Kick-off: modular soft-legged micro robot

Research groups that study walking want a small legged robot that they can take apart, reprogram and put together in new ways on their own bench. They buy it as a working platform, change the gait, wear it out and repair it themselves. We'll supply a two-module, four-legged robot whose modules are joined by something compliant. We expect to build 20 a year.

What it has to do:

- Walk forward at 40 mm/s or more on flat, dry indoor surfaces.
- Let software set the timing of each leg separately, and report where each leg is in its step.
- Stand straight at rest. When pushed or picked up, the modules must give by 20° sideways, 10° up and down and 15° in twist against each other, without damage, and spring back by themselves.
- Run for at least 10 minutes on a charge. It works from 3.7 V lithium cells, because the groups already have one-cell chargers.
- Pass through the groups' test tunnels: no more than 85 mm wide and 50 mm high while walking, and no more than 100 mm long, standing straight.
- Weigh no more than 45 g, so that it can walk on their light force plates.

How it will be treated:

- Users stop and charge it without opening a module.
- They part and join modules, and replace a worn leg, without soldering. They have tweezers and patience, but no workshop.
- Rooms are at 15 to 30 °C. There is no water, and no dust beyond that of a normal laboratory.

Cost: aim for €400 a robot, with parts, assembly and any tooling spread over the first year's 20. Legs will be consumed, so a spare must cost next to nothing.

Processes, suppliers and layout are open. Tell me early if a target pushes you into something that we can't build by hand.

## Design

**What 45 g and one step allow**

I plan for 38 g. In a trot two diagonal feet carry everything, so each takes 0.038 × 9.81 / 2 = 0.19 N. That is tiny. The difficulty is to fit drive, cell and electronics into the mass and still have a structure.

Each leg needs its own timing, so there are at least four motors. Two motors a leg, one to swing and one to lift, would let software draw any foot path. But four more gearmotors at 1.25 g and four more sensors at about 0.36 g add 6.4 g. That takes 38 g to 44.4 g before any driver or bracket, and the motors are among the dearest parts. I take one motor a leg and let a linkage draw the step.

The simplest linkage is none: a straight leg turning on the shaft. To reach 24 mm below the motor axis it also sweeps 24 mm ahead and behind, and legs of the two modules in one plane, 44.75 mm apart, would meet. The belly lies 10.8 mm below the axis, so it would touch down when the leg is 63° from upright, before the opposite leg takes over at 90°. A crank-rocker avoids both. A 3.0 mm crank drives the shank near its middle, and a thigh ties the top of the shank to the rear edge of the body. The foot then runs a loop about 15 mm long and 6 mm high.

At 2 turns/s, with two half-steps a turn, that is 2 × 2 × 15 = 60 mm/s without slip. The foot moves at most about 8 mm back and 3 mm vertically per radian of crank. Even with full foot load in both directions the crank needs 0.19 × (8 + 3) = 2 mN m. The 136:1 gearmotor, with its duty capped, gives 25 mN m at standstill and runs free at 6.25 turns/s. At 4 turns/s it has about 25 × (1 − 4/6.25) = 9 mN m left.

**A structure that is nearly all air**

A closed box of 44.5 × 16.75 × 15 mm has a skin of roughly 3,300 mm². Printed 0.8 mm thick it would weigh over 3 g a module. In 0.1 mm acetate film it weighs about 0.4 g, and folds give back the stiffness. So the body is one laser-cut blank, creased along perforations and locked by its own tabs. Cost points the same way: moulds for a body and a leg, at perhaps €3,000 each, would add €300 to each of the first 20 robots. A film blank needs no tooling, and a spare leg is a scrap of sheet.

The motors lie back to back across the body, 3 mm apart. Each passes through two double-layer ribs, 13.2 and 18.3 mm from the middle. The seats are 6.05 mm for the 6.0 mm motor, and a ring of epoxy takes the torque. A dead motor has to be cut out of its body. That falls short of the users' own repairs and stays open: it needs a seat that releases and a sensor that unplugs, or the buyer's word that a new module will do.

The legs are film too, with shank and thigh folded into triangular beams with sides of about 5 mm. Hip and knee are single layers, 4 mm wide and 1.9 and 2.0 mm long. Pinned joints would add eight pins and their play. The film bends instead: the hip swings 14° each way from its formed angle, which strains it by 0.05 × 0.244 / 1.9 = 0.64 %, and the knee by about 0.5 %. That is why both are formed at mid-travel. It also makes front and rear legs interchangeable. These hinges will still be the first thing to wear out, so the leg is made to come off. Its flap sits on two eared tabs on the body's anchor arm, with 0.05 mm of transfer adhesive that peels.

**Knowing where each foot is**

A hollow-shaft potentiometer sits around each crank. The crank is printed in PETG, and the surfaces that matter are cut afterwards: a D bore for the shaft, and a neck of 3.97 mm for the sensor's 4.0 mm bore. That leaves about 0.7° of lost motion each way. The sensor reads 330°, so software must carry the phase across a 30° gap. The crank centres the sensor before its three terminals are soldered to the board.

A 0.8 mm spring-steel pin is glued into the crank arm. The leg runs on a loose PTFE bush between two silicone collars that grip the pin. Pull off the outer collar, fold back the tabs' ears, peel the flap, and the leg is free.

**A spine soft enough to give, stiff enough to lift a foot**

In a trot each module stands on one foot, 32.7 mm off its centreline, so its weight twists the spine with 0.186 × 32.7 = 6.1 N mm. If the spine is too soft, the swinging foot drags. A ball joint with springs would give the three motions, but in many small parts. One silicone casting does it: a web 14 mm long and 9 mm high, 9 mm wide at the waist and 12 mm at the roots. I estimate 59 N mm/rad in twist. So 6.1 N mm turns it 6°, or 3° a module, which lowers the swinging foot by 65.4 × tan 3° = 3.4 mm and leaves about 2 mm of the lift in mid-step. That suits flat floors only.

Cast silicone locks plug the windows in the end walls, with a 13 mm flange inside. The backbone's sockets go over their 7 mm bosses, and two steel pins hold each end. The backbone's pin holes lie 0.15 mm further out than the lock's, so the pins draw the block against the wall. All four walls have a lock, so a further module can be added at either end.

**Power and wiring**

Each module carries its own 150 mAh cell, 25 × 12 × 7 mm with its protection circuit, between the inner ribs and under the motors. The two lock flanges pinch it. At the supply's 0.8 A limit it lasts 0.15 / 0.8 h = 11 minutes. A step-up module on the FR4 board makes 5 V for the controller, dual bridge and sensors. The board stands on four hard acrylic pads, 2 mm above the roof, so the push of a plug doesn't reach the sensors.

The cell's keyed plug meets an in-line socket behind the hatch. Both leads have a loop, so the user lifts the pair above the board and parts it there. That stops the module and frees the plug for the charger. Motor leads rise through a 7.5 mm hole in the roof to keyed sockets. The three-wire bus between modules hangs 9 mm below the roof as slack for the spine.

**Building and mending**

Fold the body; fit the front lock, motors, cell and rear lock; close the hatch; glue on pads and board. Then fit cranks with their sensors, solder the sensors, and hang the legs. The backbone joins the finished modules, and the cells are plugged in last, so nothing is soldered live. To part the modules, push out two pins and unplug the bus.

**Against the brief**

- 40 mm/s: to be tested. Geometry gives 60 mm/s at 2 turns/s, but the feet are bare film and may slip. If they lose over a third, they need soft tips.
- Separate timing: met. Leg position: met over 330° of each turn, with the 0.7° play above; in the 30° gap software can only estimate it. That part is missed, and needs a 360° sensor or the buyer's agreement to an estimate.
- Standing straight: met once software parks all four cranks at one angle, so that the feet don't twist the web. The web has an estimated 96 N mm/rad in nod, so feet at most 10 mm from their module's middle then bend it by no more than 0.19 × 10 / 96 = 0.02 rad, or about 1°.
- Spine movement: to be tested. The web is meant for 25° sideways, 15° up and down and 20° in twist. I estimate up to 35 MPa in the film at the hatch, against a yield of about 40 MPa, so that wall is the weak spot. Before release the stress at its slots and window corners must be worked out, and the film doubled there if it yields.
- 10 minutes: to be tested. The cell's rated capacity gives 11 at the supply's limit. The draw in a walk is still to be worked out.
- 3.7 V: met.
- Dry rooms at 15 to 30 °C: not shown. The films, silicone and cells all stand 30 °C, but up to 3.7 × 0.8 = 3 W heats each module, and the cell's temperature under the motors has to be worked out. Nothing is sealed against water.
- Width: met, 75 mm over the crank pins, and about 77 mm if the spine sways 4° sideways in the trot. Height: met, about 44 mm with a knee at its highest. Length: met, about 89 mm from the front header's pins to the rear cell lead's loop.
- 45 g: met, at an estimated 38 g.
- Stopping and charging with the module shut: met, though there is no stop button, and each module has to be unplugged.
- Parting modules and changing legs without solder: met.
- €400, and the price of a spare leg: not costed. Film blanks, cast silicone, cut sleeving and one motor a leg serve it. Parts, casting moulds and assembly hours have to be priced before release.
- Building by hand: not shown. Blanks and cranks need a laser cutter and a mill; the folding, casting and soldering need a trial build.

There is no balance control. Hinge life is unknown until legs have been run to failure.

design.py (build123d, millimetres) builds the pieces and their assembly, and ends with product, the parts list, where each made piece names the folder of its shop programs. Its other words: bodies: what moves as one, the first standing still; joins: how the copies of a body hold; joints: a tree, each at 0 in the pose drawn; loops: pins that close a linkage; cables: drawn only; order: each copy with the way it comes from, and how far; show: about six seconds of the product at work; limbs: a latch, tab or flap that bends as part of its piece; yearly: how many are made in a year; spec: the ratings, loads, sizes and flows of such a product; drives: what moves each axis; balances: it walks, flies, swims or balances. Part 1 of 2:

FILE: design.py
"""A walker of two folded-film modules on a silicone backbone.

A module's frame lies in the middle of its roof's top face: x to the right, y to the rear, z up.
Film pieces are drawn flat, as (u, v), and folded along their creases.
"""

import cmath
import functools
import math
from collections import namedtuple

from build123d import *


# Film
FILM = 0.1
CREASE_R = 0.1
SLIT = 0.3  # between panels that lie side by side in the blank
PLAY = 0.05  # between a panel's edge and the panel that it faces
DASH, DASH_W, DASH_PITCH = 2.0, 0.4, 4.2  # perforation of the creases
SLOT_L, SLOT_W = 2.8, 0.6  # a tab passes with its ears folded back: 0.4 thick, and 0.4 wider than its neck
SLOT_EDGE = 0.15  # at the hips and the hatch's foot, from a tab's mid-plane to the slot's edge that locates it
TAB_NECK_W, TAB_W, TAB_H, TAB_R = 2.4, 5.5, 1.35, 0.6
SLIGHT_FOLD, SHARP_FOLD = 45, 140  # under the first angle a crease has no dashes, and from the second it has wider ones

# Body
BODY_W, BODY_L, BODY_H = 44.5, 16.75, 15.0
RIB_X = (13.2, 18.3)
RIB_LIP = 1.0
FOOT_TAB_REACH = 1.4  # from a rib to the slot of its foot lock
CORNER_NOTCH_X, CORNER_NOTCH_Y = 9.8, 5.2  # where the floor's rear corners are cut away
ROOF_HOLE_D, ROOF_TAB_Y = 7.5, 1.6
EYE_W, EYE_H, EYE_D, EYE_DEPTH, EYE_SLOT_L = 3.6, 3.0, 1.4, 4.0, 4.3
EYE_EARS_W, EYE_NECK = 6.0, FILM + 2 * PLAY  # ears on the eye tabs lock the hatch to all four ribs
SMALL_EYE_W, SMALL_EYE_H, SMALL_EYE_D = 2.3, 1.8, 0.8
PORT_D, PORT_X, PORT_DEPTH = 2.5, 1.65, 2.1  # the two round holes over each window
ACCESS_H, ACCESS_DEPTH = 4.0, 11.4  # tweezer windows between the ribs
HATCH_TAB_X, FLOOR_LIP = 6.9, 2.0
MIDDLE_TAB_W, MIDDLE_TAB_NECK_W = 7.7, 5.5  # under the lock's boss: it takes the backbone's pull straight into the floor
LEAD_NOTCH_X, LEAD_NOTCH = 11.2, (2.6, 3.2)  # in the hatch's lower edge, for the cell's leads
ANCHOR_END, ANCHOR_W = 35.2, 5.0
ANCHOR_TAB_W = 4.2
Strap = namedtuple("Strap", "x width angle room")
# Two straps fold under each anchor arm and close its box. Their tabs pass level through its rear face and the leg's flap,
# and hold both between their shoulders and their ears. One's slots have their room below the tab (1) and the other's above (-1),
# so that the pair locates the face both ways
STRAPS = (Strap(25.7, 6.2, 165, 1), Strap(32.2, 6.0, 143, -1))
CAP_H = 2.4

# Leg: hip A, motor axis B, knee C, crank pin D, foot E
LEG_X = 32.7
MOTOR_Y, MOTOR_Z = -4.16, -4.19
THROW = 3.0
HIP_Z, HIP_L = -0.6, 1.9  # where the hip hinge leaves the flap, and its length
FLAP_GLUE = 0.05  # transfer adhesive over the whole flap fixes the hip to the arm, and peels off when a leg is worn
THIGH_L = 15.35  # gives AC = 16.83
KNEE_L = 2.0
HINGE_W, HINGE_ROOT_R = 4.0, 0.25
HIP_REST, KNEE_REST = 44.5, 144.0  # both are formed at mid-travel, so that a step strains them by 0.65% and 0.5% each way
SHANK_UP, SHANK_DOWN = 15.35, 21.75  # give CD = 16.18 and DE = 21.86
PIN_OFFSET = 2.2  # from the shank's back
BEAM_BACK, BEAM_FACES, BEAM_LIP = 4.85, (5.02, 5.2), 2.0  # widths in the flat; the last face wraps over the back
SHANK_LAP, SHANK_TAPER, THIGH_LAP, THIGH_TAPER = 4.1, 7.0, 2.5, 5.0  # the laps that close the beams, and where they run out
LAP_GAPS = ((-13.4, -10.6), (-SHANK_DOWN, -17.0))
KNEE_VEE, HIP_VEE = 3.3, 4.4
HOOK_L, HOOK_NECK, HOOK_H, HOOK_R, HOOK_SLOT_U = 7.5, 5.0, 2.4, 0.7, -0.7
SHANK_HOOKS = ((-13.2, -1), (4.9, 1))  # place along the shank, and the way the hook points
THIGH_HOOK = 8.0  # from the knee
WINDOW_L, WINDOW_W = 5.6, 1.1
PIN_HOLE, APEX_HOLE_D = (1.6, 1.3), 1.5

# Gearmotor, 6 mm planetary, 136:1
MOTOR_D, CAN_L, GEARBOX_L, GEARBOX_X = 6.0, 9.0, 9.4, 19.9
GLUE_GAP = 0.05  # on the diameter
MOTOR_SEAT_D = MOTOR_D + GLUE_GAP  # a ring of epoxy at each rib takes torque and end load, and ties the rib's leaves
RUNNING_PLAY = 0.02  # on the radius, inside the bought units
SHAFT_D, SHAFT_FLAT, SHAFT_L, SHAFT_FLAT_L = 2.0, 0.5, 3.0, 2.5
CARRIER_D, CARRIER_T, CARRIER_DEPTH = 4.6, 1.1, 2.1
MOTOR_TAG_Y, MOTOR_TAG_L = 1.2, 0.2

# Crank and its pin
CRANK_X, ARM_X, ARM_T = 20.4, 26.9, 2.3
CRANK_D, CRANK_FLAT = 3.97, 0.5  # milled to the sensor's 4 mm D bore, in which it turns by 0.7 degrees each way at most
HUB_D, ARM_END_D = 4.6, 3.2
CRANK_BORE = SHAFT_D + GLUE_GAP  # it slips on up to the shaft's shoulder; the flat takes the torque, and epoxy keeps it on
PIN_D, PIN_HOLE_D, PIN_END = 0.8, 0.85, 37.5  # the pin is glued in
COLLAR_D, COLLAR_BORE = 1.8, 0.6
COLLAR_GAP, OUTER_COLLAR_L = 4.0, 2.6
INNER_COLLAR_L = LEG_X - COLLAR_GAP / 2 - ARM_X - ARM_T
BUSH_D, BUSH_BORE, BUSH_L = 1.15, 0.85, 3.8

# Angle sensor, hollow-shaft potentiometer 11 x 12 x 2.1
SENSOR_X, SENSOR_T, SENSOR_BACK_T = 24.5, 2.1, 0.3
SENSOR_W, SENSOR_UP, SENSOR_DOWN, SENSOR_SHOULDER, SENSOR_TIP_W = 11.0, 5.5, 6.5, 3.6, 3.4
SENSOR_NOTCH, TRACK_INSET = (0.6, 5.0, 1.6), 0.5
ROTOR_D, ROTOR_BORE, ROTOR_HUB = 5.6, 4.0, 0.6
WIPER_D, WIPER_T = 7.4, 0.8
TERMINAL_W, TERMINAL_T, TERMINAL_R = 0.6, 0.3, 0.8
SOLDER_D, SOLDER_H = 1.6, 0.7  # the bead on each terminal's foot
LUG_SIZE, LUG_Y = (1.0, 1.0, 0.3), -5.3
STUD_D, STUD_PROUD, STUD_X, STUD_Y = 0.9, 0.15, 3.9, (-2.9, 3.9)  # the housing's four studs, staked over the track's plate

# Board; four hard pads, glued to it and to the roof over the ribs, keep the push of plugs and button off the sensors.
# Places are (x, y) from its middle
BOARD_T, BOARD_Z = 1.6, 2.0
BOARD_TOP = BOARD_Z + BOARD_T
PAD_W, PAD_L, PAD_AT = 6.0, 3.0, (16.0, 6.5)
PITCH, HEADER_PIN, HEADER_HOLE = 2.54, 0.64, 1.0
HEADER_PROUD, HEADER_TAIL, ANGLED_H, ANGLED_REACH = 6.0, 2.6, 3.8, 9.5
SENSOR_PAD_X = 20.4
PROGRAM_AT, PROGRAM_PINS = (2.3, -6.3), 5
LINK_AT = (10.3, 6.4)  # test pins on the I2C link, clock and data
LINK_REACH = 6.0
REGULATOR_AT, REGULATOR_T, REGULATOR_PIN_H = (20.3, 4.3), 0.8, 7.9
FRONT_REGULATOR, REAR_REGULATOR = (11.4, 8.4), (13.1, 8.1)
FRONT_LIFT, REAR_LIFT = 5.6, 6.7
COIL_W, COIL_H, CHIP_SIZE = 4.0, 1.8, (1.25, 2.0, 1.25)
FRONT_COIL_AT, FRONT_CHIP_X, FRONT_CHIP_Y = (-7.6, 0.0), (-4.0, -2.2), 1.4
REAR_COIL_AT, REAR_CHIP_X = (-8.6, 1.7), (-5.2, -3.0)
BUTTON_SIZE, BUTTON_STEM, BUTTON_H = (3.6, 6.0, 3.3), (3.0, 1.5), 4.3
BUTTON_SHEET, BUTTON_CLAW, BUTTON_SPAN = 0.2, 2.4, 8.6
CAPACITOR_D, CAPACITOR_H, CAPACITOR_R, CRIMP_Z, CRIMP_R = 6.3, 5.8, 0.4, 1.9, 0.35
CAPACITOR_BASE, CAPACITOR_BEVEL, CAPACITOR_TERMINAL = (6.6, 6.6, 0.9), 1.1, (0.6, 0.65, 0.2)
MCU_AT, CAPACITOR_AT, BUTTON_AT = (-11.3, -1.1), (2.3, 5.8), (15.7, -3.0)

# Motor and bus leads: 32 AWG in JST SUR plugs, whose sockets hang under the board with their mouths at its edges
WIRE_D, WIRE_BEND = 0.4, 1.7
SUR_PITCH, SUR_ENDS, SUR_L, SUR_H = 0.8, 3.0, 2.6, 1.75  # a socket is SUR_ENDS wider than its row of contacts
SUR_WALL, SUR_SKIN, SUR_NOSE_L, SUR_HEAD_L, SUR_KEY = 0.7, 0.25, 2.0, 1.5, 0.4
SUR_MOUTH_Y, MOTOR_SOCKET_X, BUS_SOCKET_X = 7.5, 4.2, -10.2
MOTOR_WAYS, BUS_WAYS = 2, 3
SAG = 9.0  # the bus lead hangs so far under the roof, as slack for the spine

# Supply lead: 26 AWG, crimped into a Molex PicoBlade plug that stays in. Its keyed socket stands on through-hole legs
# under the step-up module, with its mouth at the board's rear edge
SUPPLY_X, SUPPLY_PITCH = 16.0, 1.25
SUPPLY_HEAD, SUPPLY_NOSE, SUPPLY_SHROUD = (4.25, 1.0, 3.2), (3.0, 3.0, 2.2), (4.25, 5.5, 3.5)
SUPPLY_LEG, SUPPLY_TAIL, SUPPLY_HOLE, SUPPLY_LEG_Y = 0.3, 2.3, 0.5, -4.45  # the legs' place is from the mouth

# Cell, 3.7 V 150 mAh, size 701225. Its JST PH plug goes into an in-line socket on the supply lead, stowed behind the hatch.
# A loop in each lead lets the pair be lifted above the board: the fingers hold both halves, and no plug force reaches the board
CELL_SIZE = (21.0, 12.0, 7.0)
CELL_GUARD_L, CELL_GUARD_W, CELL_GUARD_H = 4.0, 11.0, 5.5
CELL_WIRE_D, CELL_WIRE_BEND, CELL_LEAD_Z = 0.9, 3.0, -12.6
SLACK_R = 4.5  # of each loop's last turn: it leaves 39 of the cell's lead outside the hatch, and 32 of the supply lead
CELL_SOCKET_AT, PLUG_PITCH = (SUPPLY_X, 16.0, -9.5), 2.0  # the middle of the socket's mouth, which faces down
PLUG_HEAD, PLUG_NOSE, PLUG_KEY, PLUG_SHROUD = (5.8, 2.0, 4.5), (4.8, 4.85, 3.4), (1.0, 0.4), (5.9, 8.0, 4.8)
PLUG_GRIP = 0.05

# Locks and backbone: PDMS mixed 5:1, Shore 55 A
LOCK_DEPTH = 7.5  # of their middle, under the roof
BOSS_W, BOSS_L, FLANGE_W = 7.0, 5.0, 13.0
FLANGE_T = 2.4  # the two flanges pinch the cell, and keep it on the floor and off the motors
MOTOR_RELIEF_D = 6.2  # in the flange's back
WINDOW_SIDE, SOCKET_W = 6.7, 6.8  # both grip the boss
BLOCK_W, BLOCK_L, BLOCK_R = 13.0, 7.0, 0.4
# The web has 59 N mm/rad in twist, so that a trot lifts its feet, and only 96 in nod, so that it spares the film walls
WEB_L, WEB_H, WEB_WAIST, WEB_ROOT = 14.0, 9.0, 9.0, 12.0
SPINE_HOLE_D, SPINE_PIN_X, SPINE_PIN_Y = 1.4, 1.7, 2.6
SPINE_PIN_D = 1.6
SPINE_DRAW = 0.15  # a block's holes lie so much further out than the lock's: the pins draw it tight against the wall
SPINE_NOD, SPINE_BEND, SPINE_TWIST = 15, 25, 20  # degrees each way

CRANK_ANGLES = (-136.0, 163.0, -168.0, 52.0)  # front left, front right, rear left, rear right; from +y toward +z
STANCE_HEIGHT, STANCE_PITCH, STANCE_ROLL = 26.5, -1.9, 2.5

SIDES = (-1, 1)
ON_FLOOR = (Align.CENTER, Align.CENTER, Align.MIN)
ALONG_Y = (Align.CENTER, Align.MIN, Align.CENTER)
BACK_FROM_Y = (Align.CENTER, Align.MAX, Align.CENTER)
FROM_ROOT = (Align.CENTER, Align.MIN)


# ---------------------------------------------------------------- folding

# A positive angle folds toward the flat's +Z; a hinge is formed by free degrees further than it sits
Crease = namedtuple("Crease", "start end angle radius free", defaults=[CREASE_R, 0.0])


def allowance(angle, radius=CREASE_R):
    return math.radians(abs(angle)) * (radius + FILM / 2)


def setback(angle):
    """From a crease's line to the corner in which the mid-planes of its two panels meet."""
    return (CREASE_R + FILM / 2) * math.tan(math.radians(abs(angle)) / 2) - allowance(angle) / 2


CORNER = setback(90) + FILM / 2  # from a square crease's line to its outer corner


def mirrored(crease, side):
    return crease._replace(start=(side * crease.start[0], crease.start[1]), end=(side * crease.end[0], crease.end[1]))


def dashes(crease):
    """The places of a crease's perforations, spread evenly about its middle."""
    start, end = Vector(crease.start), Vector(crease.end)
    way, count = (end - start).normalized(), math.floor(((end - start).length + 2 * SLIT) / DASH_PITCH)
    heading = math.degrees(math.atan2(way.Y, way.X))
    return [Location((start + end) / 2 + way * (k - (count - 1) / 2) * DASH_PITCH, heading) for k in range(count)]


def perforation(creases):
    dash = lambda c: Face.make_rect(DASH, DASH_W if abs(c.angle) < SHARP_FOLD else SLOT_W)
    return [dash(c).moved(place) for c in creases if abs(c.angle) >= SLIGHT_FOLD for place in dashes(c)]


def folded(blank, creases, base, plane):
    """The panels and bends of a blank; the panel that holds the point base lies on plane."""
    up, zones, bridges = Vector(0, 0, 1), [], []
    for crease in creases:
        start, end, half = Vector(crease.start), Vector(crease.end), allowance(crease.angle, crease.radius) / 2
        left = up.cross(end - start).normalized()
        zones.append(Face(Wire.make_polygon([start - left * half, end - left * half, end + left * half, start + left * half])))
        bridges += [(crease, edge, way, half) for edge in (Edge.make_line(start, end) & blank.face()).edges() for way in (left, -left)]
    panels = blank.cut(*zones).faces()
    panel_at = lambda point: next(k for k, panel in enumerate(panels) if panel.is_inside(point))
    bridges = [(c, edge, way, half, *(panel_at(edge @ 0.5 + way * s * (half + 0.01)) for s in SIDES)) for c, edge, way, half in bridges]
    queue, solids = [panel_at(base)], []
    poses = {queue[0]: plane.location}
    for done, panel in enumerate(queue):
        solids.append(Solid.extrude(panels[panel], up * FILM).moved(poses[panel]))
        for crease, edge, way, half, near, far in bridges:
            if near == panel and far not in queue[:done]:
                a, b = edge @ 0 - way * half, edge @ 1 - way * half
                axis = Axis(a + up * (FILM + crease.radius if crease.angle > 0 else -crease.radius), way.cross(up) * crease.angle)
                section = Face(Wire.make_polygon([a, b, b + up * FILM, a + up * FILM]))
                solids.append(Solid.revolve(section, abs(crease.angle), axis).moved(poses[panel]))
                if far not in poses:
                    turn = Location((0, 0, 0), axis.direction, abs(crease.angle))
                    poses[far] = poses[panel] * Pos(axis.position) * turn * Pos(-axis.position - way * 2 * half)
                    queue.append(far)
    return solids[0].fuse(*solids[1:], glue=True)


def patch(u0, u1, v0, v1):
    return Face(Wire.make_polygon([(u0, v0), (u1, v0), (u1, v1), (u0, v1)]))


@functools.cache
def locking_tab(width=TAB_W, neck=SLIT, neck_width=TAB_NECK_W):
    """A tab toward +v whose ears spring open behind its slot."""
    with BuildSketch() as tab:
        with Locations((0, neck)):
            Rectangle(width, TAB_H, align=FROM_ROOT)
        fillet(tab.vertices().group_by(Axis.Y)[-1], TAB_R)
        with Locations((0, -SLIT)):
            Rectangle(neck_width, neck + SLIT, align=FROM_ROOT)
    return tab.sketch


def locating_slot(room, neck_width=TAB_NECK_W):
    """One edge lies close to the tab; the room for its folded ears lies toward +v (1) or -v (-1)."""
    return Face.make_rect(neck_width + SLOT_L - TAB_NECK_W, SLOT_W).moved(Pos(0, room * (SLOT_W / 2 - SLOT_EDGE)))


@functools.cache
def lance(neck):
    """The opening from which a locking tab is cut in the middle of a panel."""
    with BuildSketch() as opening:
        with Locations((0, neck - SLIT)):
            Rectangle(TAB_W + 2 * SLIT, TAB_H + 2 * SLIT, align=FROM_ROOT)
        with Locations((0, -SLIT)):
            Rectangle(TAB_NECK_W + 2 * SLIT, neck + SLIT, align=FROM_ROOT)
    return opening.sketch


@functools.cache
def eye_tab(width, height, hole, ears=0.0):
    """A tab toward +v with an eye by which tweezers draw it through its slot; ears: the width over its ears, if it locks."""
    with BuildSketch() as tab:
        Rectangle(width, height, align=FROM_ROOT)
        fillet(tab.vertices().group_by(Axis.Y)[-1], width / 3)
        if ears:
            add(locking_tab(ears, EYE_NECK, width))
        with Locations((0, height - width / 2)):
            Circle(hole / 2, mode=Mode.SUBTRACT)
    return tab.sketch


# ---------------------------------------------------------------- body

ROOF_V = BODY_L / 2 - CORNER
RIB_RISE = BODY_H - FILM - PLAY - (CREASE_R + FILM) - CORNER + allowance(180) / 2  # from a rib's foot crease to its top crease
FLOOR_U = RIB_X[0] - CREASE_R - CORNER
BRIDGE_LIFT = FILM + PLAY  # the strip between two ribs lies above the floor, and their foot locks pass under it
BRIDGE_W = RIB_X[1] - RIB_X[0] - 2 * (CREASE_R + CORNER)
BRIDGE_U = FLOOR_U + 2 * RIB_RISE - BRIDGE_LIFT + BRIDGE_W / 2  # its middle in the flat
RIB_TOPS = (FLOOR_U + RIB_RISE, 2 * BRIDGE_U - FLOOR_U - RIB_RISE)
LIP_ROOT_U = RIB_TOPS[1] + RIB_RISE
FOOT_LOCKS = ((FLOOR_U, 1), (LIP_ROOT_U, -1))  # the crease at which each begins, and the way it points
FOOT_TAB_RUN = FOOT_TAB_REACH + CREASE_R + FILM / 2  # from there to its own crease
STRAP_V = BODY_L / 2 - ANCHOR_W + CORNER
STRAP_REACH = 0.7  # from a strap's last crease to the arm's rear face


def wall_v(depth):
    """How far out in the flat a wall's point lies that is so deep under the roof."""
    return ROOF_V + depth - CORNER


FLOOR_V = -wall_v(BODY_H - CORNER)


def floor_v(y):
    return FLOOR_V - (y + BODY_L / 2 - CORNER)


def strap_run(strap):
    """The v of a strap's second crease, and the height at which its tab leaves the arm."""
    slope, radius = math.radians(180 - strap.angle), CREASE_R + FILM / 2
    y = STRAP_V + allowance(strap.angle) / 2 - radius * math.sin(slope)
    z = -FILM - CREASE_R - radius * math.cos(slope)
    length = (BODY_L / 2 - STRAP_REACH - y) / math.cos(slope)
    return STRAP_V - allowance(strap.angle) / 2 - length + setback(180 - strap.angle), z - length * math.sin(slope)


RIB_FRONT, RIB_REAR = (floor_v(s * (BODY_L / 2 - FILM - PLAY)) for s in SIDES)
RIB_TOP_END = floor_v(ROOF_TAB_Y) + TAB_W / 2 + SLIT


def body_creases():
    """In the order of folding: ribs from the outside in, anchor arms, then floor, front wall and hatch."""
    tab_v, beside = floor_v(MOTOR_Y), TAB_NECK_W / 2 + SLIT
    half = [Crease((u + way * FOOT_TAB_RUN, tab_v + TAB_NECK_W / 2), (u + way * FOOT_TAB_RUN, tab_v - TAB_NECK_W / 2), -90) for u, way in FOOT_LOCKS]
    top = lambda u: Crease((u, RIB_FRONT), (u, RIB_TOP_END), 180)
    foot = lambda u, front=RIB_FRONT, rear=RIB_REAR: Crease((u, front), (u, rear), -90)
    half += [foot(LIP_ROOT_U, tab_v - beside), top(RIB_TOPS[1]), foot(BRIDGE_U + BRIDGE_W / 2), foot(BRIDGE_U - BRIDGE_W / 2),
             top(RIB_TOPS[0]), foot(FLOOR_U, tab_v - beside, floor_v(CORNER_NOTCH_Y))]
    cap_u = ANCHOR_END + allowance(90) / 2
    half.append(Crease((cap_u, STRAP_V - SLIT), (cap_u, strap_run(STRAPS[1])[0] + SLIT), -90))
    for strap in STRAPS:
        v = strap_run(strap)[0]
        left, right = strap.x - strap.width / 2, strap.x + strap.width / 2
        half += [Crease((left, v), (right, v), strap.angle - 180), Crease((left, STRAP_V), (right, STRAP_V), -strap.angle)]
    across = [(FLOOR_U - 2 * SLIT, FLOOR_V), (BODY_W / 2, -ROOF_V), (ANCHOR_END, ROOF_V)]
    return [mirrored(c, side) for side in SIDES for c in half] + [Crease((-u, v), (u, v), -90) for u, v in across]


@functools.cache
def body_blank():
    front, rear = RIB_FRONT, RIB_REAR
    hatch_v, root_u = wall_v(BODY_H - FILM - PLAY), FLOOR_U - 2 * SLIT
    notch_v = front + SMALL_EYE_H + SLIT
    rib_u = lambda depth: RIB_RISE - (BODY_H - depth - CORNER)  # from the top crease
    with BuildSketch() as blank:
        # Roof, hatch, front wall and floor; the right half is drawn and mirrored
        add([patch(0, BODY_W / 2, notch_v, hatch_v), patch(0, RIB_X[1] + SLOT_W, front + SLIT + FILM, notch_v)])
        add([patch(0, root_u, floor_v(BODY_L / 2 + FLOOR_LIP), notch_v), patch(0, LIP_ROOT_U + RIB_LIP, rear, front)])
        add(patch(CORNER_NOTCH_X, FLOOR_U + SLIT, floor_v(BODY_L / 2 + FLOOR_LIP), floor_v(CORNER_NOTCH_Y)), mode=Mode.SUBTRACT)
        for x, width, neck_width in ((0, MIDDLE_TAB_W, MIDDLE_TAB_NECK_W), (HATCH_TAB_X, TAB_W, TAB_NECK_W)):
            with Locations((x, hatch_v)):
                add(locking_tab(width, SLIT, neck_width))
            with Locations((x, floor_v(BODY_L / 2 - FILM / 2))):
                add(locating_slot(1, neck_width), mode=Mode.SUBTRACT)  # its rear edge takes the backbone's pull

        # Double ribs: motor seats, a tab through the roof, tabs through both walls
        for x, top in zip(RIB_X, RIB_TOPS):
            with Locations(*[(top + s * rib_u(-MOTOR_Z), floor_v(MOTOR_Y)) for s in SIDES]):
                Circle(MOTOR_SEAT_D / 2, mode=Mode.SUBTRACT)
            # The top crease is slit behind the tab
            add(patch(top - SLIT, top + SLIT, rear, RIB_TOP_END), mode=Mode.SUBTRACT)
            neck = 2 * (FILM + PLAY) + CREASE_R + FILM
            with Locations(Location((top - allowance(180) / 2, floor_v(ROOF_TAB_Y)), -90)):
                add(lance(neck), mode=Mode.SUBTRACT)
                add(locking_tab(neck=neck))
            with Locations((top + rib_u(LOCK_DEPTH), front)):
                add(locking_tab())
            with Locations((top - rib_u(LOCK_DEPTH), front)):
                add(eye_tab(SMALL_EYE_W, SMALL_EYE_H, SMALL_EYE_D))
            with Locations(*[Location((top + s * rib_u(EYE_DEPTH), rear), 180) for s in SIDES]):
                add(eye_tab(EYE_W, EYE_H, EYE_D, EYE_EARS_W))
            for v, length in ((ROOF_TAB_Y, SLOT_L), (-wall_v(LOCK_DEPTH), SLOT_L), (wall_v(EYE_DEPTH), EYE_SLOT_L)):
                with Locations((x, v)):
                    Rectangle(SLOT_W, length, mode=Mode.SUBTRACT)
        with Locations((sum(RIB_X) / 2, -wall_v(ACCESS_DEPTH))):
            Rectangle(RIB_X[1] - RIB_X[0] - SLOT_W, ACCESS_H, mode=Mode.SUBTRACT)

        # Foot locks: a tab from the floor and one from the lip pass under the ribs, and up through the strip between them
        for u, way in FOOT_LOCKS:
            # The foot crease is slit in front of the tab
            add(patch(u - SLIT, u + SLIT, floor_v(MOTOR_Y), front), mode=Mode.SUBTRACT)
            neck = FOOT_TAB_RUN + 2 * BRIDGE_LIFT - CORNER
            with Locations(Location((u, floor_v(MOTOR_Y)), -90 * way)):
                add(lance(neck), mode=Mode.SUBTRACT)
                add(locking_tab(neck=neck))
            with Locations((BRIDGE_U - way * ((RIB_X[1] - RIB_X[0]) / 2 - FOOT_TAB_REACH), floor_v(MOTOR_Y))):
                Rectangle(SLOT_W, SLOT_L, mode=Mode.SUBTRACT)

        # Anchor arm, with its straps and end cap
        add(patch(BODY_W / 2, ANCHOR_END, STRAP_V + 2 * SLIT, wall_v(ANCHOR_W)))
        for strap in STRAPS:
            v, z = strap_run(strap)
            shoulder = v - STRAP_REACH + FILM + PLAY
            add(patch(strap.x - strap.width / 2, strap.x + strap.width / 2, shoulder, STRAP_V + 2 * SLIT))
            with Locations(Location((strap.x, shoulder), 180)):
                add(locking_tab(ANCHOR_TAB_W, 2 * (FILM + PLAY) + FLAP_GLUE))
            with Locations((strap.x, wall_v(-z))):
                add(locating_slot(strap.room), mode=Mode.SUBTRACT)
        near, far, root = STRAP_V - 2 * SLIT, v + 2 * SLIT, ANCHOR_END + SLIT
        Polygon((ANCHOR_END, near), (ANCHOR_END, far), (root, far), (root + CAP_H, (near + 2 * far) / 3), (root, near), align=None)

        with Locations(*[(PORT_X, s * wall_v(PORT_DEPTH)) for s in SIDES]):
            Circle(PORT_D / 2, mode=Mode.SUBTRACT)
        mirror(about=Plane.YZ)

        Circle(ROOF_HOLE_D / 2, mode=Mode.SUBTRACT)
        with Locations((LEAD_NOTCH_X, hatch_v)):
            Rectangle(*LEAD_NOTCH, align=(Align.CENTER, Align.MAX), mode=Mode.SUBTRACT)
        with Locations(*[(0, s * wall_v(LOCK_DEPTH)) for s in SIDES]):
            Rectangle(WINDOW_SIDE, WINDOW_SIDE, mode=Mode.SUBTRACT)
        add(perforation(body_creases()), mode=Mode.SUBTRACT)
    return blank.sketch


BODY_BASE, BODY_PLANE = (ROOF_HOLE_D, 0.0), Plane.XY.offset(-FILM)


def make_body():
    with BuildPart() as body:
        add(folded(body_blank(), body_creases(), BODY_BASE, BODY_PLANE))
    return body.part


# ---------------------------------------------------------------- legs

Linkage = namedtuple("Linkage", "hip knee pin hip_fold knee_fold")  # points as y + iz in the module, folds in degrees


def hinge(start, heading, length, fold):
    """A film hinge that bends evenly: the point about which it turns, and its end."""
    radius = length / fold
    centre = start + cmath.rect(radius, heading + math.pi / 2)
    pivot = centre + cmath.rect(radius * math.sin(fold / 2) / (fold / 2), heading + (fold - math.pi) / 2)
    return pivot, centre + cmath.rect(radius, heading + fold - math.pi / 2)


@functools.cache
def linkage(crank):
    """How far hip and knee are folded when the shank's holes lie on the crank pin."""
    pin = complex(MOTOR_Y, MOTOR_Z) + cmath.rect(THROW, math.radians(crank))
    hip_fold, knee_fold = math.radians(45), math.radians(135)
    cross = lambda a, b: (a.conjugate() * b).imag
    for _ in range(10):
        thigh = math.pi / 2 + hip_fold
        hip, end = hinge(complex(BODY_L / 2 + FLAP_GLUE + FILM / 2, HIP_Z), math.pi / 2, HIP_L, hip_fold)
        knee, end = hinge(end + cmath.rect(THIGH_L, thigh), thigh, KNEE_L, knee_fold)
        hole = end + complex(SHANK_UP, -PIN_OFFSET) * cmath.rect(1, thigh + knee_fold)
        by_hip, by_knee = 1j * (hole - hip), 1j * (hole - knee)
        hip_fold += cross(pin - hole, by_knee) / cross(by_hip, by_knee)
        knee_fold += cross(by_hip, pin - hole) / cross(by_hip, by_knee)
    return Linkage(hip, knee, pin, math.degrees(hip_fold), math.degrees(knee_fold))


# The leg's flat: v runs from the crank pin up the shank, u across it from the middle of its back
BEAM_U = (-BEAM_BACK / 2, BEAM_BACK / 2, BEAM_BACK / 2 + BEAM_FACES[0], BEAM_BACK / 2 + sum(BEAM_FACES))
LIP_U = BEAM_U[3] + BEAM_LIP
THIGH_V = (SHANK_UP + KNEE_L, SHANK_UP + KNEE_L + THIGH_L)
FLAP_V = THIGH_V[1] + HIP_L
BEAMS = ((-SHANK_DOWN, SHANK_UP - SLIT), (THIGH_V[0] + SLIT, THIGH_V[1] - SLIT))
HOOKS = (*SHANK_HOOKS, (THIGH_V[0] + THIGH_HOOK, -1))
LEG_BASE, LEG_PLANE = (1.0, -5.0), Plane.XZ.offset(-PIN_OFFSET - FILM / 2)


def beam_creases():
    lips = [Crease((LIP_U, v - HOOK_NECK / 2), (LIP_U, v + HOOK_NECK / 2), 90) for v, _ in HOOKS]
    return lips + [Crease((u, v0), (u, v1), 120) for v0, v1 in BEAMS for u in (BEAM_U[0], *BEAM_U[:0:-1])]


def leg_creases(side, crank):
    links = linkage(crank)
    hinges = [(SHANK_UP + KNEE_L / 2, KNEE_L, links.knee_fold, KNEE_REST), (FLAP_V - HIP_L / 2, HIP_L, links.hip_fold, HIP_REST)]
    hinges = [Crease((BEAM_U[0], v), (BEAM_U[1], v), -fold, length / math.radians(fold) - FILM / 2, rest - fold) for v, length, fold, rest in hinges]
    return [mirrored(c, side) for c in beam_creases() + hinges]


@functools.cache
def leg_blank(side):
    """Shank, knee hinge, thigh, hip hinge and flap of a right (1) or left (-1) leg."""
    u0, u1, apex, u3 = BEAM_U
    (foot, shank_top), (thigh_knee, thigh_hip) = BEAMS
    back0, lip = u0 + SLIT, LIP_U - SLIT
    rise = lambda height: height / math.sin(math.radians(60)) - setback(120)  # from a beam's crease up its slanted face
    with BuildSketch() as blank:
        # Shank and thigh: lap, back, two faces and lip, cut back in a vee where the hinges swing
        Polygon((u0 - SHANK_LAP, foot), (lip, foot), (lip, shank_top), (u3 - SLIT, shank_top), (apex, shank_top - KNEE_VEE),
                (u1 + SLIT, shank_top), (u0 - SLIT, shank_top), (u0 - SHANK_LAP, shank_top - SHANK_TAPER), align=None)
        Polygon((u0 - THIGH_LAP, thigh_knee), (u1 + SLIT, thigh_knee), (apex, thigh_knee + KNEE_VEE), (u3 - SLIT, thigh_knee),
                (lip, thigh_knee), (lip, thigh_hip), (u3 - SLIT, thigh_hip), (apex, thigh_hip - HIP_VEE), (u1 + SLIT, thigh_hip),
                (u0 - SLIT, thigh_hip), (u0 - THIGH_LAP, thigh_knee + THIGH_TAPER), align=None)
        add([patch(u0 - SHANK_LAP, back0, *gap) for gap in LAP_GAPS], mode=Mode.SUBTRACT)

        # Hinges with round roots, and the flap that lies on the anchor arm
        add([patch(-HINGE_W / 2, HINGE_W / 2, *ends) for ends in ((shank_top, thigh_knee), (thigh_hip, FLAP_V + SLIT))])
        add(patch(BODY_W / 2 + SLIT - LEG_X, ANCHOR_END - LEG_X, FLAP_V + PLAY, FLAP_V + HIP_Z + ANCHOR_W))
        fillet([corner for corner in blank.vertices() if math.isclose(abs(corner.X), HINGE_W / 2)], HINGE_ROOT_R)
        for strap in STRAPS:
            with Locations((strap.x - LEG_X, FLAP_V + HIP_Z - strap_run(strap)[1])):
                add(locating_slot(strap.room), mode=Mode.SUBTRACT)

        # Hooked tabs on the lip, their slots in the back, and a window in the face over each
        for v, way in HOOKS:
            add(patch(lip, LIP_U + 2 * SLIT, v - HOOK_NECK / 2, v + HOOK_NECK / 2))
            with Locations((LIP_U + (SLIT + HOOK_H) / 2, v + way * (HOOK_L - HOOK_NECK) / 2)):
                RectangleRounded(HOOK_H - SLIT, HOOK_L, HOOK_R)
            add(patch(LIP_U, LIP_U + HOOK_H / 2, v - HOOK_NECK / 2, v + HOOK_NECK / 2))
            with Locations((HOOK_SLOT_U, v)):
                Rectangle(SLOT_W, HOOK_NECK + SLIT, mode=Mode.SUBTRACT)
            with Locations(((u1 + apex) / 2, v)):
                SlotOverall(WINDOW_L, WINDOW_W, rotation=90, mode=Mode.SUBTRACT)

        # The crank pin crosses both faces and the lap
        with Locations((u0 - rise(PIN_OFFSET), 0), (u1 + rise(PIN_OFFSET), 0), (u3 - rise(PIN_OFFSET + FILM + PLAY), 0)):
            SlotOverall(*PIN_HOLE, mode=Mode.SUBTRACT)
        with Locations((apex, 0)):
            Circle(APEX_HOLE_D / 2, mode=Mode.SUBTRACT)

        # Perforation, wherever a crease has film on both sides of a whole dash
        solid = blank.sketch
        whole = lambda dash: all(solid.face().is_inside(dash.center() + Vector(0, s * (DASH / 2 + 0.5))) for s in (-1, 0, 1))
        add([dash for dash in perforation(beam_creases()) if whole(dash)], mode=Mode.SUBTRACT)
    return blank.sketch if side > 0 else Sketch([mirror(blank.sketch, Plane.YZ).face()])


def make_leg(side, crank):
    """A leg about its crank pin, the shank upright, with its hinges folded as that crank angle sets them."""
    with BuildPart() as leg:
        add(folded(leg_blank(side), leg_creases(side, crank), LEG_BASE, LEG_PLANE))
    return leg.part


# Front and rear legs are cut and formed alike, as one left and one right leg, and can change places.
# Each is a piece of its own only because its crank holds its hinges sprung to another angle
LEGS = dict(zip(("Front left leg", "Front right leg", "Rear left leg", "Rear right leg"), zip(SIDES * 2, CRANK_ANGLES)))


def make_front_left_leg():
    return make_leg(*LEGS["Front left leg"])


def make_front_right_leg():
    return make_leg(*LEGS["Front right leg"])


def make_rear_left_leg():
    return make_leg(*LEGS["Rear left leg"])


def make_rear_right_leg():
    return make_leg(*LEGS["Rear right leg"])


# ---------------------------------------------------------------- drive; all along their own z, the flats toward -x


def flatted(diameter, flat):
    with BuildSketch() as outline:
        Circle(diameter / 2)
        with Locations((flat - diameter / 2, 0)):
            Rectangle(diameter, diameter, align=(Align.MAX, Align.CENTER), mode=Mode.SUBTRACT)
    return outline.sketch


def make_motor():
    with BuildPart() as motor:
        with Locations((0, 0, -GEARBOX_L - CAN_L)):
            Cylinder(MOTOR_D / 2, CAN_L, align=ON_FLOOR)
        fillet(motor.edges().sort_by(Axis.Z)[0], 0.3)
        with Locations(*[(0, s * MOTOR_TAG_Y, -GEARBOX_L - CAN_L) for s in SIDES]):
            Cylinder(WIRE_D / 2, 2 * MOTOR_TAG_L)
    return motor.part


def make_gearbox():
    with BuildPart() as gearbox:
        with Locations((0, 0, -GEARBOX_L)):
            Cylinder(MOTOR_D / 2, GEARBOX_L, align=ON_FLOOR)
        chamfer(gearbox.edges().sort_by(Axis.Z)[-1], 0.3)
        with Locations((0, 0, -CARRIER_DEPTH)):
            Cylinder(CARRIER_D / 2 + 2 * PLAY, CARRIER_T + 2 * PLAY, mode=Mode.SUBTRACT)
            Cylinder(SHAFT_D / 2 + RUNNING_PLAY, CARRIER_DEPTH, align=ON_FLOOR, mode=Mode.SUBTRACT)
    return gearbox.part


def make_gearbox_shaft():
    """The output shaft on the last planet carrier."""
    with BuildPart() as shaft:
        with Locations((0, 0, -CARRIER_DEPTH)):
            Cylinder(CARRIER_D / 2, CARRIER_T)
            Cylinder(SHAFT_D / 2, CARRIER_DEPTH + SHAFT_L - SHAFT_FLAT_L, align=ON_FLOOR)
        extrude(Plane.XY.offset(SHAFT_L) * flatted(SHAFT_D, SHAFT_FLAT), -SHAFT_FLAT_L)
    return shaft.part


def make_crank():
    """z = 0 is the end that seats on the motor shaft's shoulder; the pin stands at +x."""
    neck = ARM_X - CRANK_X
    with BuildPart() as crank:
        extrude(flatted(CRANK_D, CRANK_FLAT), neck)
        with BuildSketch(Plane.XY.offset(neck)):
            lean = math.degrees(math.asin((HUB_D - ARM_END_D) / 2 / THROW))
            Circle(HUB_D / 2)
            with Locations((THROW, 0)):
                Circle(ARM_END_D / 2)
            hub, end = Vector(0, HUB_D / 2).rotate(Axis.Z, -lean), Vector(0, ARM_END_D / 2).rotate(Axis.Z, -lean) + Vector(THROW, 0)
            Polygon((hub.X, -hub.Y), (end.X, -end.Y), (end.X, end.Y), (hub.X, hub.Y), align=None)
        extrude(amount=ARM_T)
        extrude(flatted(CRANK_BORE, SHAFT_FLAT), neck + ARM_T, mode=Mode.SUBTRACT)
        chamfer(crank.edges().group_by(Axis.Z)[0], 0.2)
        with Locations((THROW, 0, neck)):
            Cylinder(PIN_HOLE_D / 2, ARM_T, align=ON_FLOOR, mode=Mode.SUBTRACT)
    return crank.part


def cut_length(diameter, length, bore=0.0):
    with BuildPart() as stock:
        Cylinder(diameter / 2, length, align=ON_FLOOR)
        if bore:
            Cylinder(bore / 2, length, align=ON_FLOOR, mode=Mode.SUBTRACT)
    return stock.part


def make_crank_pin():
    return cut_length(PIN_D, PIN_END - ARM_X)


def make_inner_collar():
    return cut_length(COLLAR_D, INNER_COLLAR_L, COLLAR_BORE)


def make_outer_collar():
    return cut_length(COLLAR_D, OUTER_COLLAR_L, COLLAR_BORE)


def make_pin_bush():
    return cut_length(BUSH_D, BUSH_L, BUSH_BORE)


# ---------------------------------------------------------------- angle sensor; z along its bore, y up

STUDS = [(s * STUD_X, y) for s in SIDES for y in STUD_Y]


def sensor_outline(inset=0.0):
    half = [(SENSOR_TIP_W / 2, -SENSOR_DOWN), (SENSOR_W / 2, -SENSOR_SHOULDER), (SENSOR_W / 2, SENSOR_UP)]
    with BuildSketch() as outline:
        Polygon(*half, *[(-x, y) for x, y in reversed(half)], align=None)
        if inset:
            offset(amount=-inset)
        fillet(outline.vertices(), 0.6)
        Circle(ROTOR_D / 2 + RUNNING_PLAY, mode=Mode.SUBTRACT)
    return outline.sketch


def make_sensor():
    with BuildPart() as sensor:
        extrude(Plane.XY.offset(SENSOR_BACK_T) * sensor_outline(), SENSOR_T - SENSOR_BACK_T)
        with Locations((0, 0, SENSOR_BACK_T)):
            Cylinder(WIPER_D / 2 + 2 * PLAY, WIPER_T + 2 * PLAY, align=ON_FLOOR, mode=Mode.SUBTRACT)
        with Locations(*[(s * SENSOR_W / 2, 0, SENSOR_T) for s in SIDES]):
            Box(*SENSOR_NOTCH, mode=Mode.SUBTRACT)
        with BuildSketch(Plane.XY.offset(SENSOR_BACK_T)):
            with Locations(*STUDS):
                Circle(STUD_D / 2)
        extrude(amount=-SENSOR_BACK_T - STUD_PROUD)
    return sensor.part


def make_sensor_track():
    """The dark plate that carries the resistive track."""
    with BuildPart() as track:
        extrude(sensor_outline(TRACK_INSET), SENSOR_BACK_T)
        with Locations(*STUDS):
            Cylinder(STUD_D / 2, SENSOR_BACK_T, align=ON_FLOOR, mode=Mode.SUBTRACT)
    return track.part


def make_sensor_rotor():
    with BuildPart() as rotor:
        with Locations((0, 0, -ROTOR_HUB)):
            Cylinder(ROTOR_D / 2, ROTOR_HUB + SENSOR_T, align=ON_FLOOR)
        with Locations((0, 0, SENSOR_BACK_T + PLAY)):
            Cylinder(WIPER_D / 2, WIPER_T, align=ON_FLOOR)
        extrude(flatted(ROTOR_BORE, CRANK_FLAT), SENSOR_T, both=True, mode=Mode.SUBTRACT)
    return rotor.part


def make_sensor_terminal():
    """In the module's (x, z), on the right: from the sensor's top over the board's end onto its pad."""
    x, z, pad = SENSOR_X + 2 * SENSOR_BACK_T, MOTOR_Z + SENSOR_UP, BOARD_TOP + TERMINAL_T / 2
    arch = [(BODY_W / 2 + 0.9, pad + 0.7), (BODY_W / 2 - 0.2, pad + 0.7)]
    with BuildPart() as terminal:
        with Locations((SENSOR_PAD_X, 0, BOARD_TOP)):
            Cylinder(SOLDER_D / 2, SOLDER_H, align=ON_FLOOR)
        fillet(terminal.edges().sort_by(Axis.Z)[-1], SOLDER_H - 2 * PLAY)
        with BuildSketch(Plane.XZ):
            with BuildLine():
                FilletPolyline((x, z), (x, z + 1.0), *arch, (SENSOR_PAD_X + 0.6, pad), (SENSOR_PAD_X - 0.9, pad), radius=TERMINAL_R)
            trace(line_width=TERMINAL_T)
        extrude(amount=TERMINAL_W / 2, both=True)
    return terminal.part


def make_sensor_lug():
    """The wiper's second terminal, at the sensor's foot."""
    with BuildPart() as lug:
        with Locations((0, LUG_Y)):
            Box(*LUG_SIZE, align=(Align.CENTER, Align.CENTER, Align.MAX))
        fillet(lug.edges().filter_by(Axis.Z), 0.3)
    return lug.part


# ---------------------------------------------------------------- board; its parts stand on z = 0


def row(at, count, pitch=PITCH, along=(1, 0)):
    return [(at[0] + along[0] * pitch * (k - (count - 1) / 2), at[1] + along[1] * pitch * (k - (count - 1) / 2)) for k in range(count)]


HEADER_ROWS = {"program": row(PROGRAM_AT, PROGRAM_PINS), "link": row(LINK_AT, 2), "regulator": row(REGULATOR_AT, 3, along=(0, 1))}
SUPPLY_HOLES = row((SUPPLY_X, BODY_L / 2 + SUPPLY_LEG_Y), 2, SUPPLY_PITCH)


def make_board():
    with BuildPart() as board:
        Box(BODY_W, BODY_L, BOARD_T, align=ON_FLOOR)
        with Locations(*[at for places in HEADER_ROWS.values() for at in places]):
            Cylinder(HEADER_HOLE / 2, BOARD_T, align=ON_FLOOR, mode=Mode.SUBTRACT)
        with Locations(*SUPPLY_HOLES):
            Cylinder(SUPPLY_HOLE / 2, BOARD_T, align=ON_FLOOR, mode=Mode.SUBTRACT)
    return board.part


def make_board_pad():
    with BuildPart() as pad:
        Box(PAD_W, PAD_L, BOARD_Z, align=ON_FLOOR)
    return pad.part


# ---------------------------------------------------------------- cell; z = 0 lies on the floor


def make_cell():
    with BuildPart() as cell:
        Box(*CELL_SIZE, align=(Align.MAX, Align.CENTER, Align.MIN))
        fillet(cell.edges().filter_by(Axis.X), 1.5)
        fillet(cell.edges().group_by(Axis.X)[0], 0.8)
    return cell.part


def make_cell_guard():
    """The taped end of the cell, with its protection circuit and thermistor."""
    with BuildPart() as guard:
        Box(CELL_GUARD_L, CELL_GUARD_W, CELL_GUARD_H, align=(Align.MIN, Align.CENTER, Align.MIN))
        fillet(guard.edges().filter_by(Axis.X), 1.5)
        fillet(guard.edges().group_by(Axis.X)[-1], 0.8)
    return guard.part


# ---------------------------------------------------------------- plugs and sockets; y = 0 is the mouth, which faces +y


def plug_nose(size, grip=0.0):
    """The key on top lets it in one way round only."""
    (width, length, height), (key_w, key_h) = size, PLUG_KEY
    with BuildPart() as nose:
        Box(width - grip, length, height, align=BACK_FROM_Y)
        with Locations((0, 0, (height + key_h) / 2)):
            Box(key_w, length, key_h, align=BACK_FROM_Y)
    return nose.part


def keyed_plug(head, nose):
    with BuildPart() as plug:
        Box(*head, align=ALONG_Y)
        add(plug_nose(nose))
        chamfer(plug.faces().sort_by(Axis.Y)[0].edges().filter_by(Axis.Z).filter_by(lambda edge: edge.length > PLUG_KEY[1] + PLAY), 0.3)
    return plug.part


def make_cell_plug():
    return keyed_plug(PLUG_HEAD, PLUG_NOSE)


def make_cell_socket():
    """The supply lead's two wires come in at its back."""
    with BuildPart() as socket:
        Box(*PLUG_SHROUD, align=BACK_FROM_Y)
        add(plug_nose(PLUG_NOSE, PLUG_GRIP), mode=Mode.SUBTRACT)
    return socket.part


def make_supply_plug():
    return keyed_plug(SUPPLY_HEAD, SUPPLY_NOSE)


def make_supply_socket():
    """Its two legs are soldered through the board."""
    with BuildPart() as socket:
        Box(*SUPPLY_SHROUD, align=BACK_FROM_Y)
        add(plug_nose(SUPPLY_NOSE, PLUG_GRIP), mode=Mode.SUBTRACT)
        with BuildSketch(Plane.XY.offset(-SUPPLY_SHROUD[2] / 2)):
            with Locations(*row((0, SUPPLY_LEG_Y), 2, SUPPLY_PITCH)):
                Rectangle(SUPPLY_LEG, SUPPLY_LEG)
        extrude(amount=-SUPPLY_TAIL)
    return socket.part


def sur_width(ways):
    return (ways - 1) * SUR_PITCH + SUR_ENDS


def sur_nose(ways, grip=0.0):
    """Its two lower edges are bevelled, which lets it in one way round only."""
    with BuildPart() as nose:
        Box(sur_width(ways) - 2 * SUR_WALL - grip, SUR_NOSE_L, SUR_H - 2 * SUR_SKIN, align=BACK_FROM_Y)
        chamfer(nose.edges().filter_by(Axis.Y).group_by(Axis.Z)[0], SUR_KEY)
    return nose.part


def sur_plug(ways):
    with BuildPart() as plug:
        Box(sur_width(ways), SUR_HEAD_L, SUR_H - 2 * SUR_SKIN, align=ALONG_Y)
        add(sur_nose(ways))
    return plug.part


def sur_socket(ways):
    with BuildPart() as socket:
        Box(sur_width(ways), SUR_L, SUR_H, align=BACK_FROM_Y)
        add(sur_nose(ways, PLUG_GRIP), mode=Mode.SUBTRACT)
    return socket.part


def make_motor_plug():
    return sur_plug(MOTOR_WAYS)


def make_motor_socket():
    return sur_socket(MOTOR_WAYS)


def make_bus_plug():
    return sur_plug(BUS_WAYS)


def make_bus_socket():
    return sur_socket(BUS_WAYS)


# ---------------------------------------------------------------- locks and backbone

SPINE_PINS = [(s * SPINE_PIN_X, SPINE_PIN_Y, 0) for s in SIDES]  # from a wall's outer face, y outward
SPINE_ENDS = [Pos(0, s * (WEB_L / 2 + BLOCK_L)) * Rot(0, 0, 90 + s * 90) for s in SIDES]  # the two walls' faces, y into the backbone
MOTOR_RELIEF = Location((0, -BODY_L / 2 - MOTOR_Y, LOCK_DEPTH + MOTOR_Z), (0, 90, 0))  # the motors' axis, behind a front wall

def make_lock():
    """y = 0 is the wall's outer face; the flange lies inside it."""
    with BuildPart() as lock:
        with BuildSketch(Plane.XZ.offset(FILM)):
            RectangleRounded(FLANGE_W, FLANGE_W, 0.5)
        extrude(amount=FLANGE_T)
        with BuildSketch(Plane.XZ.offset(FILM)):
            Rectangle(BOSS_W, BOSS_W)
        extrude(amount=-BOSS_L - FILM)
        chamfer(lock.edges().group_by(Axis.Y)[-1], 0.3)
        with Locations(*SPINE_PINS):
            Cylinder(SPINE_HOLE_D / 2, BOSS_W, mode=Mode.SUBTRACT)
        with Locations(MOTOR_RELIEF):
            Cylinder(MOTOR_RELIEF_D / 2, FLANGE_W, mode=Mode.SUBTRACT)
    return lock.part


def make_backbone():
    """A straight, waisted web between two socketed blocks."""
    with BuildPart() as backbone:
        with Locations(*SPINE_ENDS):
            Box(BLOCK_W, BLOCK_L, BLOCK_W, align=ALONG_Y)
        fillet(backbone.edges().filter_by(Axis.Y), BLOCK_R)
        with BuildSketch():
            with BuildLine():
                for s in SIDES:
                    ThreePointArc((s * WEB_ROOT / 2, -WEB_L / 2), (s * WEB_WAIST / 2, 0), (s * WEB_ROOT / 2, WEB_L / 2))
                    Line((-WEB_ROOT / 2, s * WEB_L / 2), (WEB_ROOT / 2, s * WEB_L / 2))
            make_face()
        extrude(amount=WEB_H / 2, both=True)
        with Locations(*SPINE_ENDS):
            Box(SOCKET_W, BOSS_L, SOCKET_W, align=ALONG_Y, mode=Mode.SUBTRACT)
            with Locations(*[(x, y + SPINE_DRAW) for x, y, _ in SPINE_PINS]):
                Cylinder(SPINE_HOLE_D / 2, BLOCK_W, mode=Mode.SUBTRACT)
    return backbone.part


def make_backbone_pin():
    return cut_length(SPINE_PIN_D, BLOCK_W)


# ---------------------------------------------------------------- headers, button, capacitor and step-up modules; bought, standing on the board's top


def header_strip(count):
    with BuildPart() as strip:
        with Locations(*row((0, 0), count)):
            Box(PITCH, PITCH, PITCH, align=ON_FLOOR)
            Box(HEADER_PIN, HEADER_PIN, PITCH, align=ON_FLOOR, mode=Mode.SUBTRACT)
        with Locations(*[Location((x, s * PITCH / 2), 45) for x, _ in row((0, 0), count + 1) for s in SIDES]):
            Box(0.5, 0.5, PITCH, align=ON_FLOOR, mode=Mode.SUBTRACT)
    return strip.part


def header_pin(height, reach=0.0):
    """Up to height, then bent toward -y by reach."""
    with BuildPart() as pin:
        with BuildSketch(Plane.YZ):
            with BuildLine():
                if reach:
                    FilletPolyline((0, -HEADER_TAIL), (0, height), (-reach, height), radius=0.7)
                else:
                    Line((0, -HEADER_TAIL), (0, height))
            trace(line_width=HEADER_PIN)
        extrude(amount=HEADER_PIN / 2, both=True)
        chamfer(pin.edges().group_by(Axis.Y)[0] if reach else pin.edges().group_by(Axis.Z)[-1], 0.15)
    return pin.part


def make_header_strip():
    return header_strip(PROGRAM_PINS)


def make_straight_pin():
    return header_pin(PITCH + HEADER_PROUD)


def make_angled_pin():
    return header_pin(ANGLED_H, ANGLED_REACH)


def make_link_strip():
    return header_strip(2)


def make_link_pin():
    return header_pin(ANGLED_H, LINK_REACH)


def make_button():
    with BuildPart() as button:
        Box(*BUTTON_SIZE, align=ON_FLOOR)
        with BuildSketch():
            SlotOverall(*BUTTON_STEM, rotation=90)
        extrude(amount=BUTTON_H)
        fillet(button.edges().group_by(Axis.Z)[-1], 0.2)
    return button.part


def make_button_frame():
    """The steel saddle over the button, with a forked claw down each end."""
    width, length, height = BUTTON_SIZE
    claw = [(width / 2, 0), (width / 4, -BUTTON_CLAW / 3), (width / 2, -BUTTON_CLAW * 0.8), (width / 3, -BUTTON_CLAW), (0, -BUTTON_CLAW * 0.7)]
    with BuildPart() as frame:
        with BuildSketch(Plane.XY.offset(height)):
            Rectangle(width, length + 2 * BUTTON_SHEET)
            SlotOverall(*(size + 2 * PLAY for size in BUTTON_STEM), rotation=90, mode=Mode.SUBTRACT)
        extrude(amount=BUTTON_SHEET)
        with BuildSketch(Plane.XZ.offset(length / 2)):
            with Locations((0, height)):
                Polygon(*[(-x, z) for x, z in claw[:-1]], *reversed(claw), align=None)
        extrude(amount=BUTTON_SHEET)
        mirror(about=Plane.XZ)
    return frame.part


def make_button_terminal():
    with BuildPart() as terminal:
        with Locations((0, BUTTON_SIZE[1] / 2)):
            Box(2 * TERMINAL_W, (BUTTON_SPAN - BUTTON_SIZE[1]) / 2, BUTTON_SHEET, align=(Align.CENTER, Align.MIN, Align.MIN))
    return terminal.part


def make_capacitor_can():
    """Crimped on its rubber bung just above the base."""
    with BuildPart() as can:
        with Locations((0, 0, CAPACITOR_BASE[2])):
            Cylinder(CAPACITOR_D / 2, CAPACITOR_H - CAPACITOR_BASE[2], align=ON_FLOOR)
        fillet(can.edges().filter_by(GeomType.CIRCLE), CAPACITOR_R)
        with Locations((0, 0, CRIMP_Z)):
            Torus(CAPACITOR_D / 2 + 2 * PLAY, CRIMP_R, mode=Mode.SUBTRACT)
    return can.part


def make_capacitor_base():
    """Its two bevelled corners mark the plus side."""
    with BuildPart() as base:
        Box(*CAPACITOR_BASE, align=ON_FLOOR)
        chamfer(base.edges().filter_by(Axis.Z).group_by(Axis.X)[-1], CAPACITOR_BEVEL)
    return base.part


def make_capacitor_terminal():
    with BuildPart() as terminal:
        with Locations((CAPACITOR_BASE[0] / 2, 0)):
            Box(*CAPACITOR_TERMINAL, align=(Align.MIN, Align.CENTER, Align.MIN))
    return terminal.part


def make_regulator_strip():
    return header_strip(3)


def make_regulator_pin():
    return header_pin(REGULATOR_PIN_H)


def regulator(length, width, lift):
    """Its three pins stand along y at x = 0."""
    with BuildPart() as plate:
        with Locations((PITCH / 2, 0, lift)):
            Box(length, width, REGULATOR_T, align=(Align.MAX, Align.CENTER, Align.MIN))
        with Locations(*row((0, 0), 3, along=(0, 1))):
            Cylinder(HEADER_HOLE / 2, lift + REGULATOR_T, align=ON_FLOOR, mode=Mode.SUBTRACT)
    return plate.part


def make_front_regulator():
    return regulator(*FRONT_REGULATOR, FRONT_LIFT)


def make_rear_regulator():
    return regulator(*REAR_REGULATOR, REAR_LIFT)


def make_coil():
    with BuildPart() as coil:
        Box(COIL_W, COIL_W, COIL_H, align=ON_FLOOR)
        chamfer(coil.edges().filter_by(Axis.Z), 0.7)
    return coil.part


def make_chip():
    with BuildPart() as chip:
        Box(*CHIP_SIZE, align=ON_FLOOR)
        fillet(chip.edges().filter_by(Axis.Y), 0.15)
    return chip.part


# ---------------------------------------------------------------- places

FRONT = Pos(0, 0, STANCE_HEIGHT) * Rot(STANCE_PITCH, STANCE_ROLL, 0)
WALLS = [Pos(0, s * BODY_L / 2, -LOCK_DEPTH) * Rot(0, 0, 90 - s * 90) for s in SIDES]  # front and rear, y outward
SPINE = FRONT * WALLS[1] * SPINE_ENDS[0].inverse()
REAR = SPINE * SPINE_ENDS[1] * WALLS[0].inverse()
MODULES = {"front": FRONT, "rear": REAR}
CELL_AT = Pos((CELL_SIZE[0] - CELL_GUARD_L) / 2, 0, FILM - BODY_H)
PADS = [Pos(sx * PAD_AT[0], sy * PAD_AT[1]) for sx in SIDES for sy in SIDES]
CELL_MOUTH = Plane(CELL_SOCKET_AT, x_dir=(0, -1, 0), z_dir=(1, 0, 0)).location
SUPPLY_MOUTH = Pos(SUPPLY_X, BODY_L / 2, BOARD_TOP + SUPPLY_SHROUD[2] / 2)
SUR_Z = BOARD_Z - SUR_H / 2
MOTOR_MOUTHS = [Pos(s * MOTOR_SOCKET_X, SUR_MOUTH_Y, SUR_Z) for s in SIDES]  # left and right
BUS_MOUTHS = [Pos(BUS_SOCKET_X, s * SUR_MOUTH_Y, SUR_Z) * Rot(0, 0, 90 - s * 90) for s in SIDES]  # to the module ahead and the one behind
BUS_ENDS = [FRONT * BUS_MOUTHS[1], REAR * BUS_MOUTHS[0]]

Corner = namedtuple("Corner", "number name frame module side crank")
CORNERS = [Corner(number, leg.lower().removesuffix(" leg"), frame, MODULES[frame], *LEGS[leg])
           for number, (leg, frame) in enumerate(zip(LEGS, ("front", "front", "rear", "rear")), 1)]


def on_axis(corner, x, angle=0.0):
    """On a motor's axis at x from the middle: z outward, x turned by angle from the module's y."""
    turned = Vector(0, 1, 0).rotate(Axis.X, angle)
    return corner.module * Plane((corner.side * x, MOTOR_Y, MOTOR_Z), turned, (corner.side, 0, 0)).location


def on_pin(corner, x):
    return on_axis(corner, x, corner.crank) * Pos(THROW, 0)


def sensor_place(corner):
    return on_axis(corner, SENSOR_X, 90 - corner.side * 90)


def leg_place(corner):
    links = linkage(corner.crank)
    return corner.module * Pos(corner.side * LEG_X, links.pin.real, links.pin.imag) * Rot(links.hip_fold + links.knee_fold - 180, 0, 0)


def on_board(module, at, angle=0.0):
    return module * Pos(*at, BOARD_TOP) * Rot(0, 0, angle)


if __name__ == "__main__":
    body, lock, board, cell, guard = make_body(), make_lock(), make_board(), make_cell(), make_cell_guard()
    motor, gearbox, shaft, crank = make_motor(), make_gearbox(), make_gearbox_shaft(), make_crank()
    pin, inner_collar, outer_collar, bush = make_crank_pin(), make_inner_collar(), make_outer_collar(), make_pin_bush()
    spine_pin, plug, socket, pad = make_backbone_pin(), make_cell_plug(), make_cell_socket(), make_board_pad()
    supply_plug, supply_socket = make_supply_plug(), make_supply_socket()
    motor_plug, motor_socket, bus_plug, bus_socket = make_motor_plug(), make_motor_socket(), make_bus_plug(), make_bus_socket()
    sensor, track, rotor, terminal = make_sensor(), make_sensor_track(), make_sensor_rotor(), make_sensor_terminal()
    strip, straight_pin, angled_pin = make_header_strip(), make_straight_pin(), make_angled_pin()
    link_strip, link_pin = make_link_strip(), make_link_pin()
    can, can_base, can_terminal = make_capacitor_can(), make_capacitor_base(), make_capacitor_terminal()
    regulator_strip, regulator_pin, coil, chip = make_regulator_strip(), make_regulator_pin(), make_coil(), make_chip()
    button, button_frame, button_terminal, lug = make_button(), make_button_frame(), make_button_terminal(), make_sensor_lug()
    modules = MODULES.values()
    parts_up = on_board(FRONT, REGULATOR_AT) * Pos(0, 0, FRONT_LIFT + REGULATOR_T)
    parts_down = on_board(REAR, REGULATOR_AT) * Pos(0, 0, REAR_LIFT) * Rot(180, 0, 0)
    assembly = Compound(children=[
        *[m * body for m in modules],  # Body
        leg_place(CORNERS[0]) * make_front_left_leg(),  # Front left leg-1
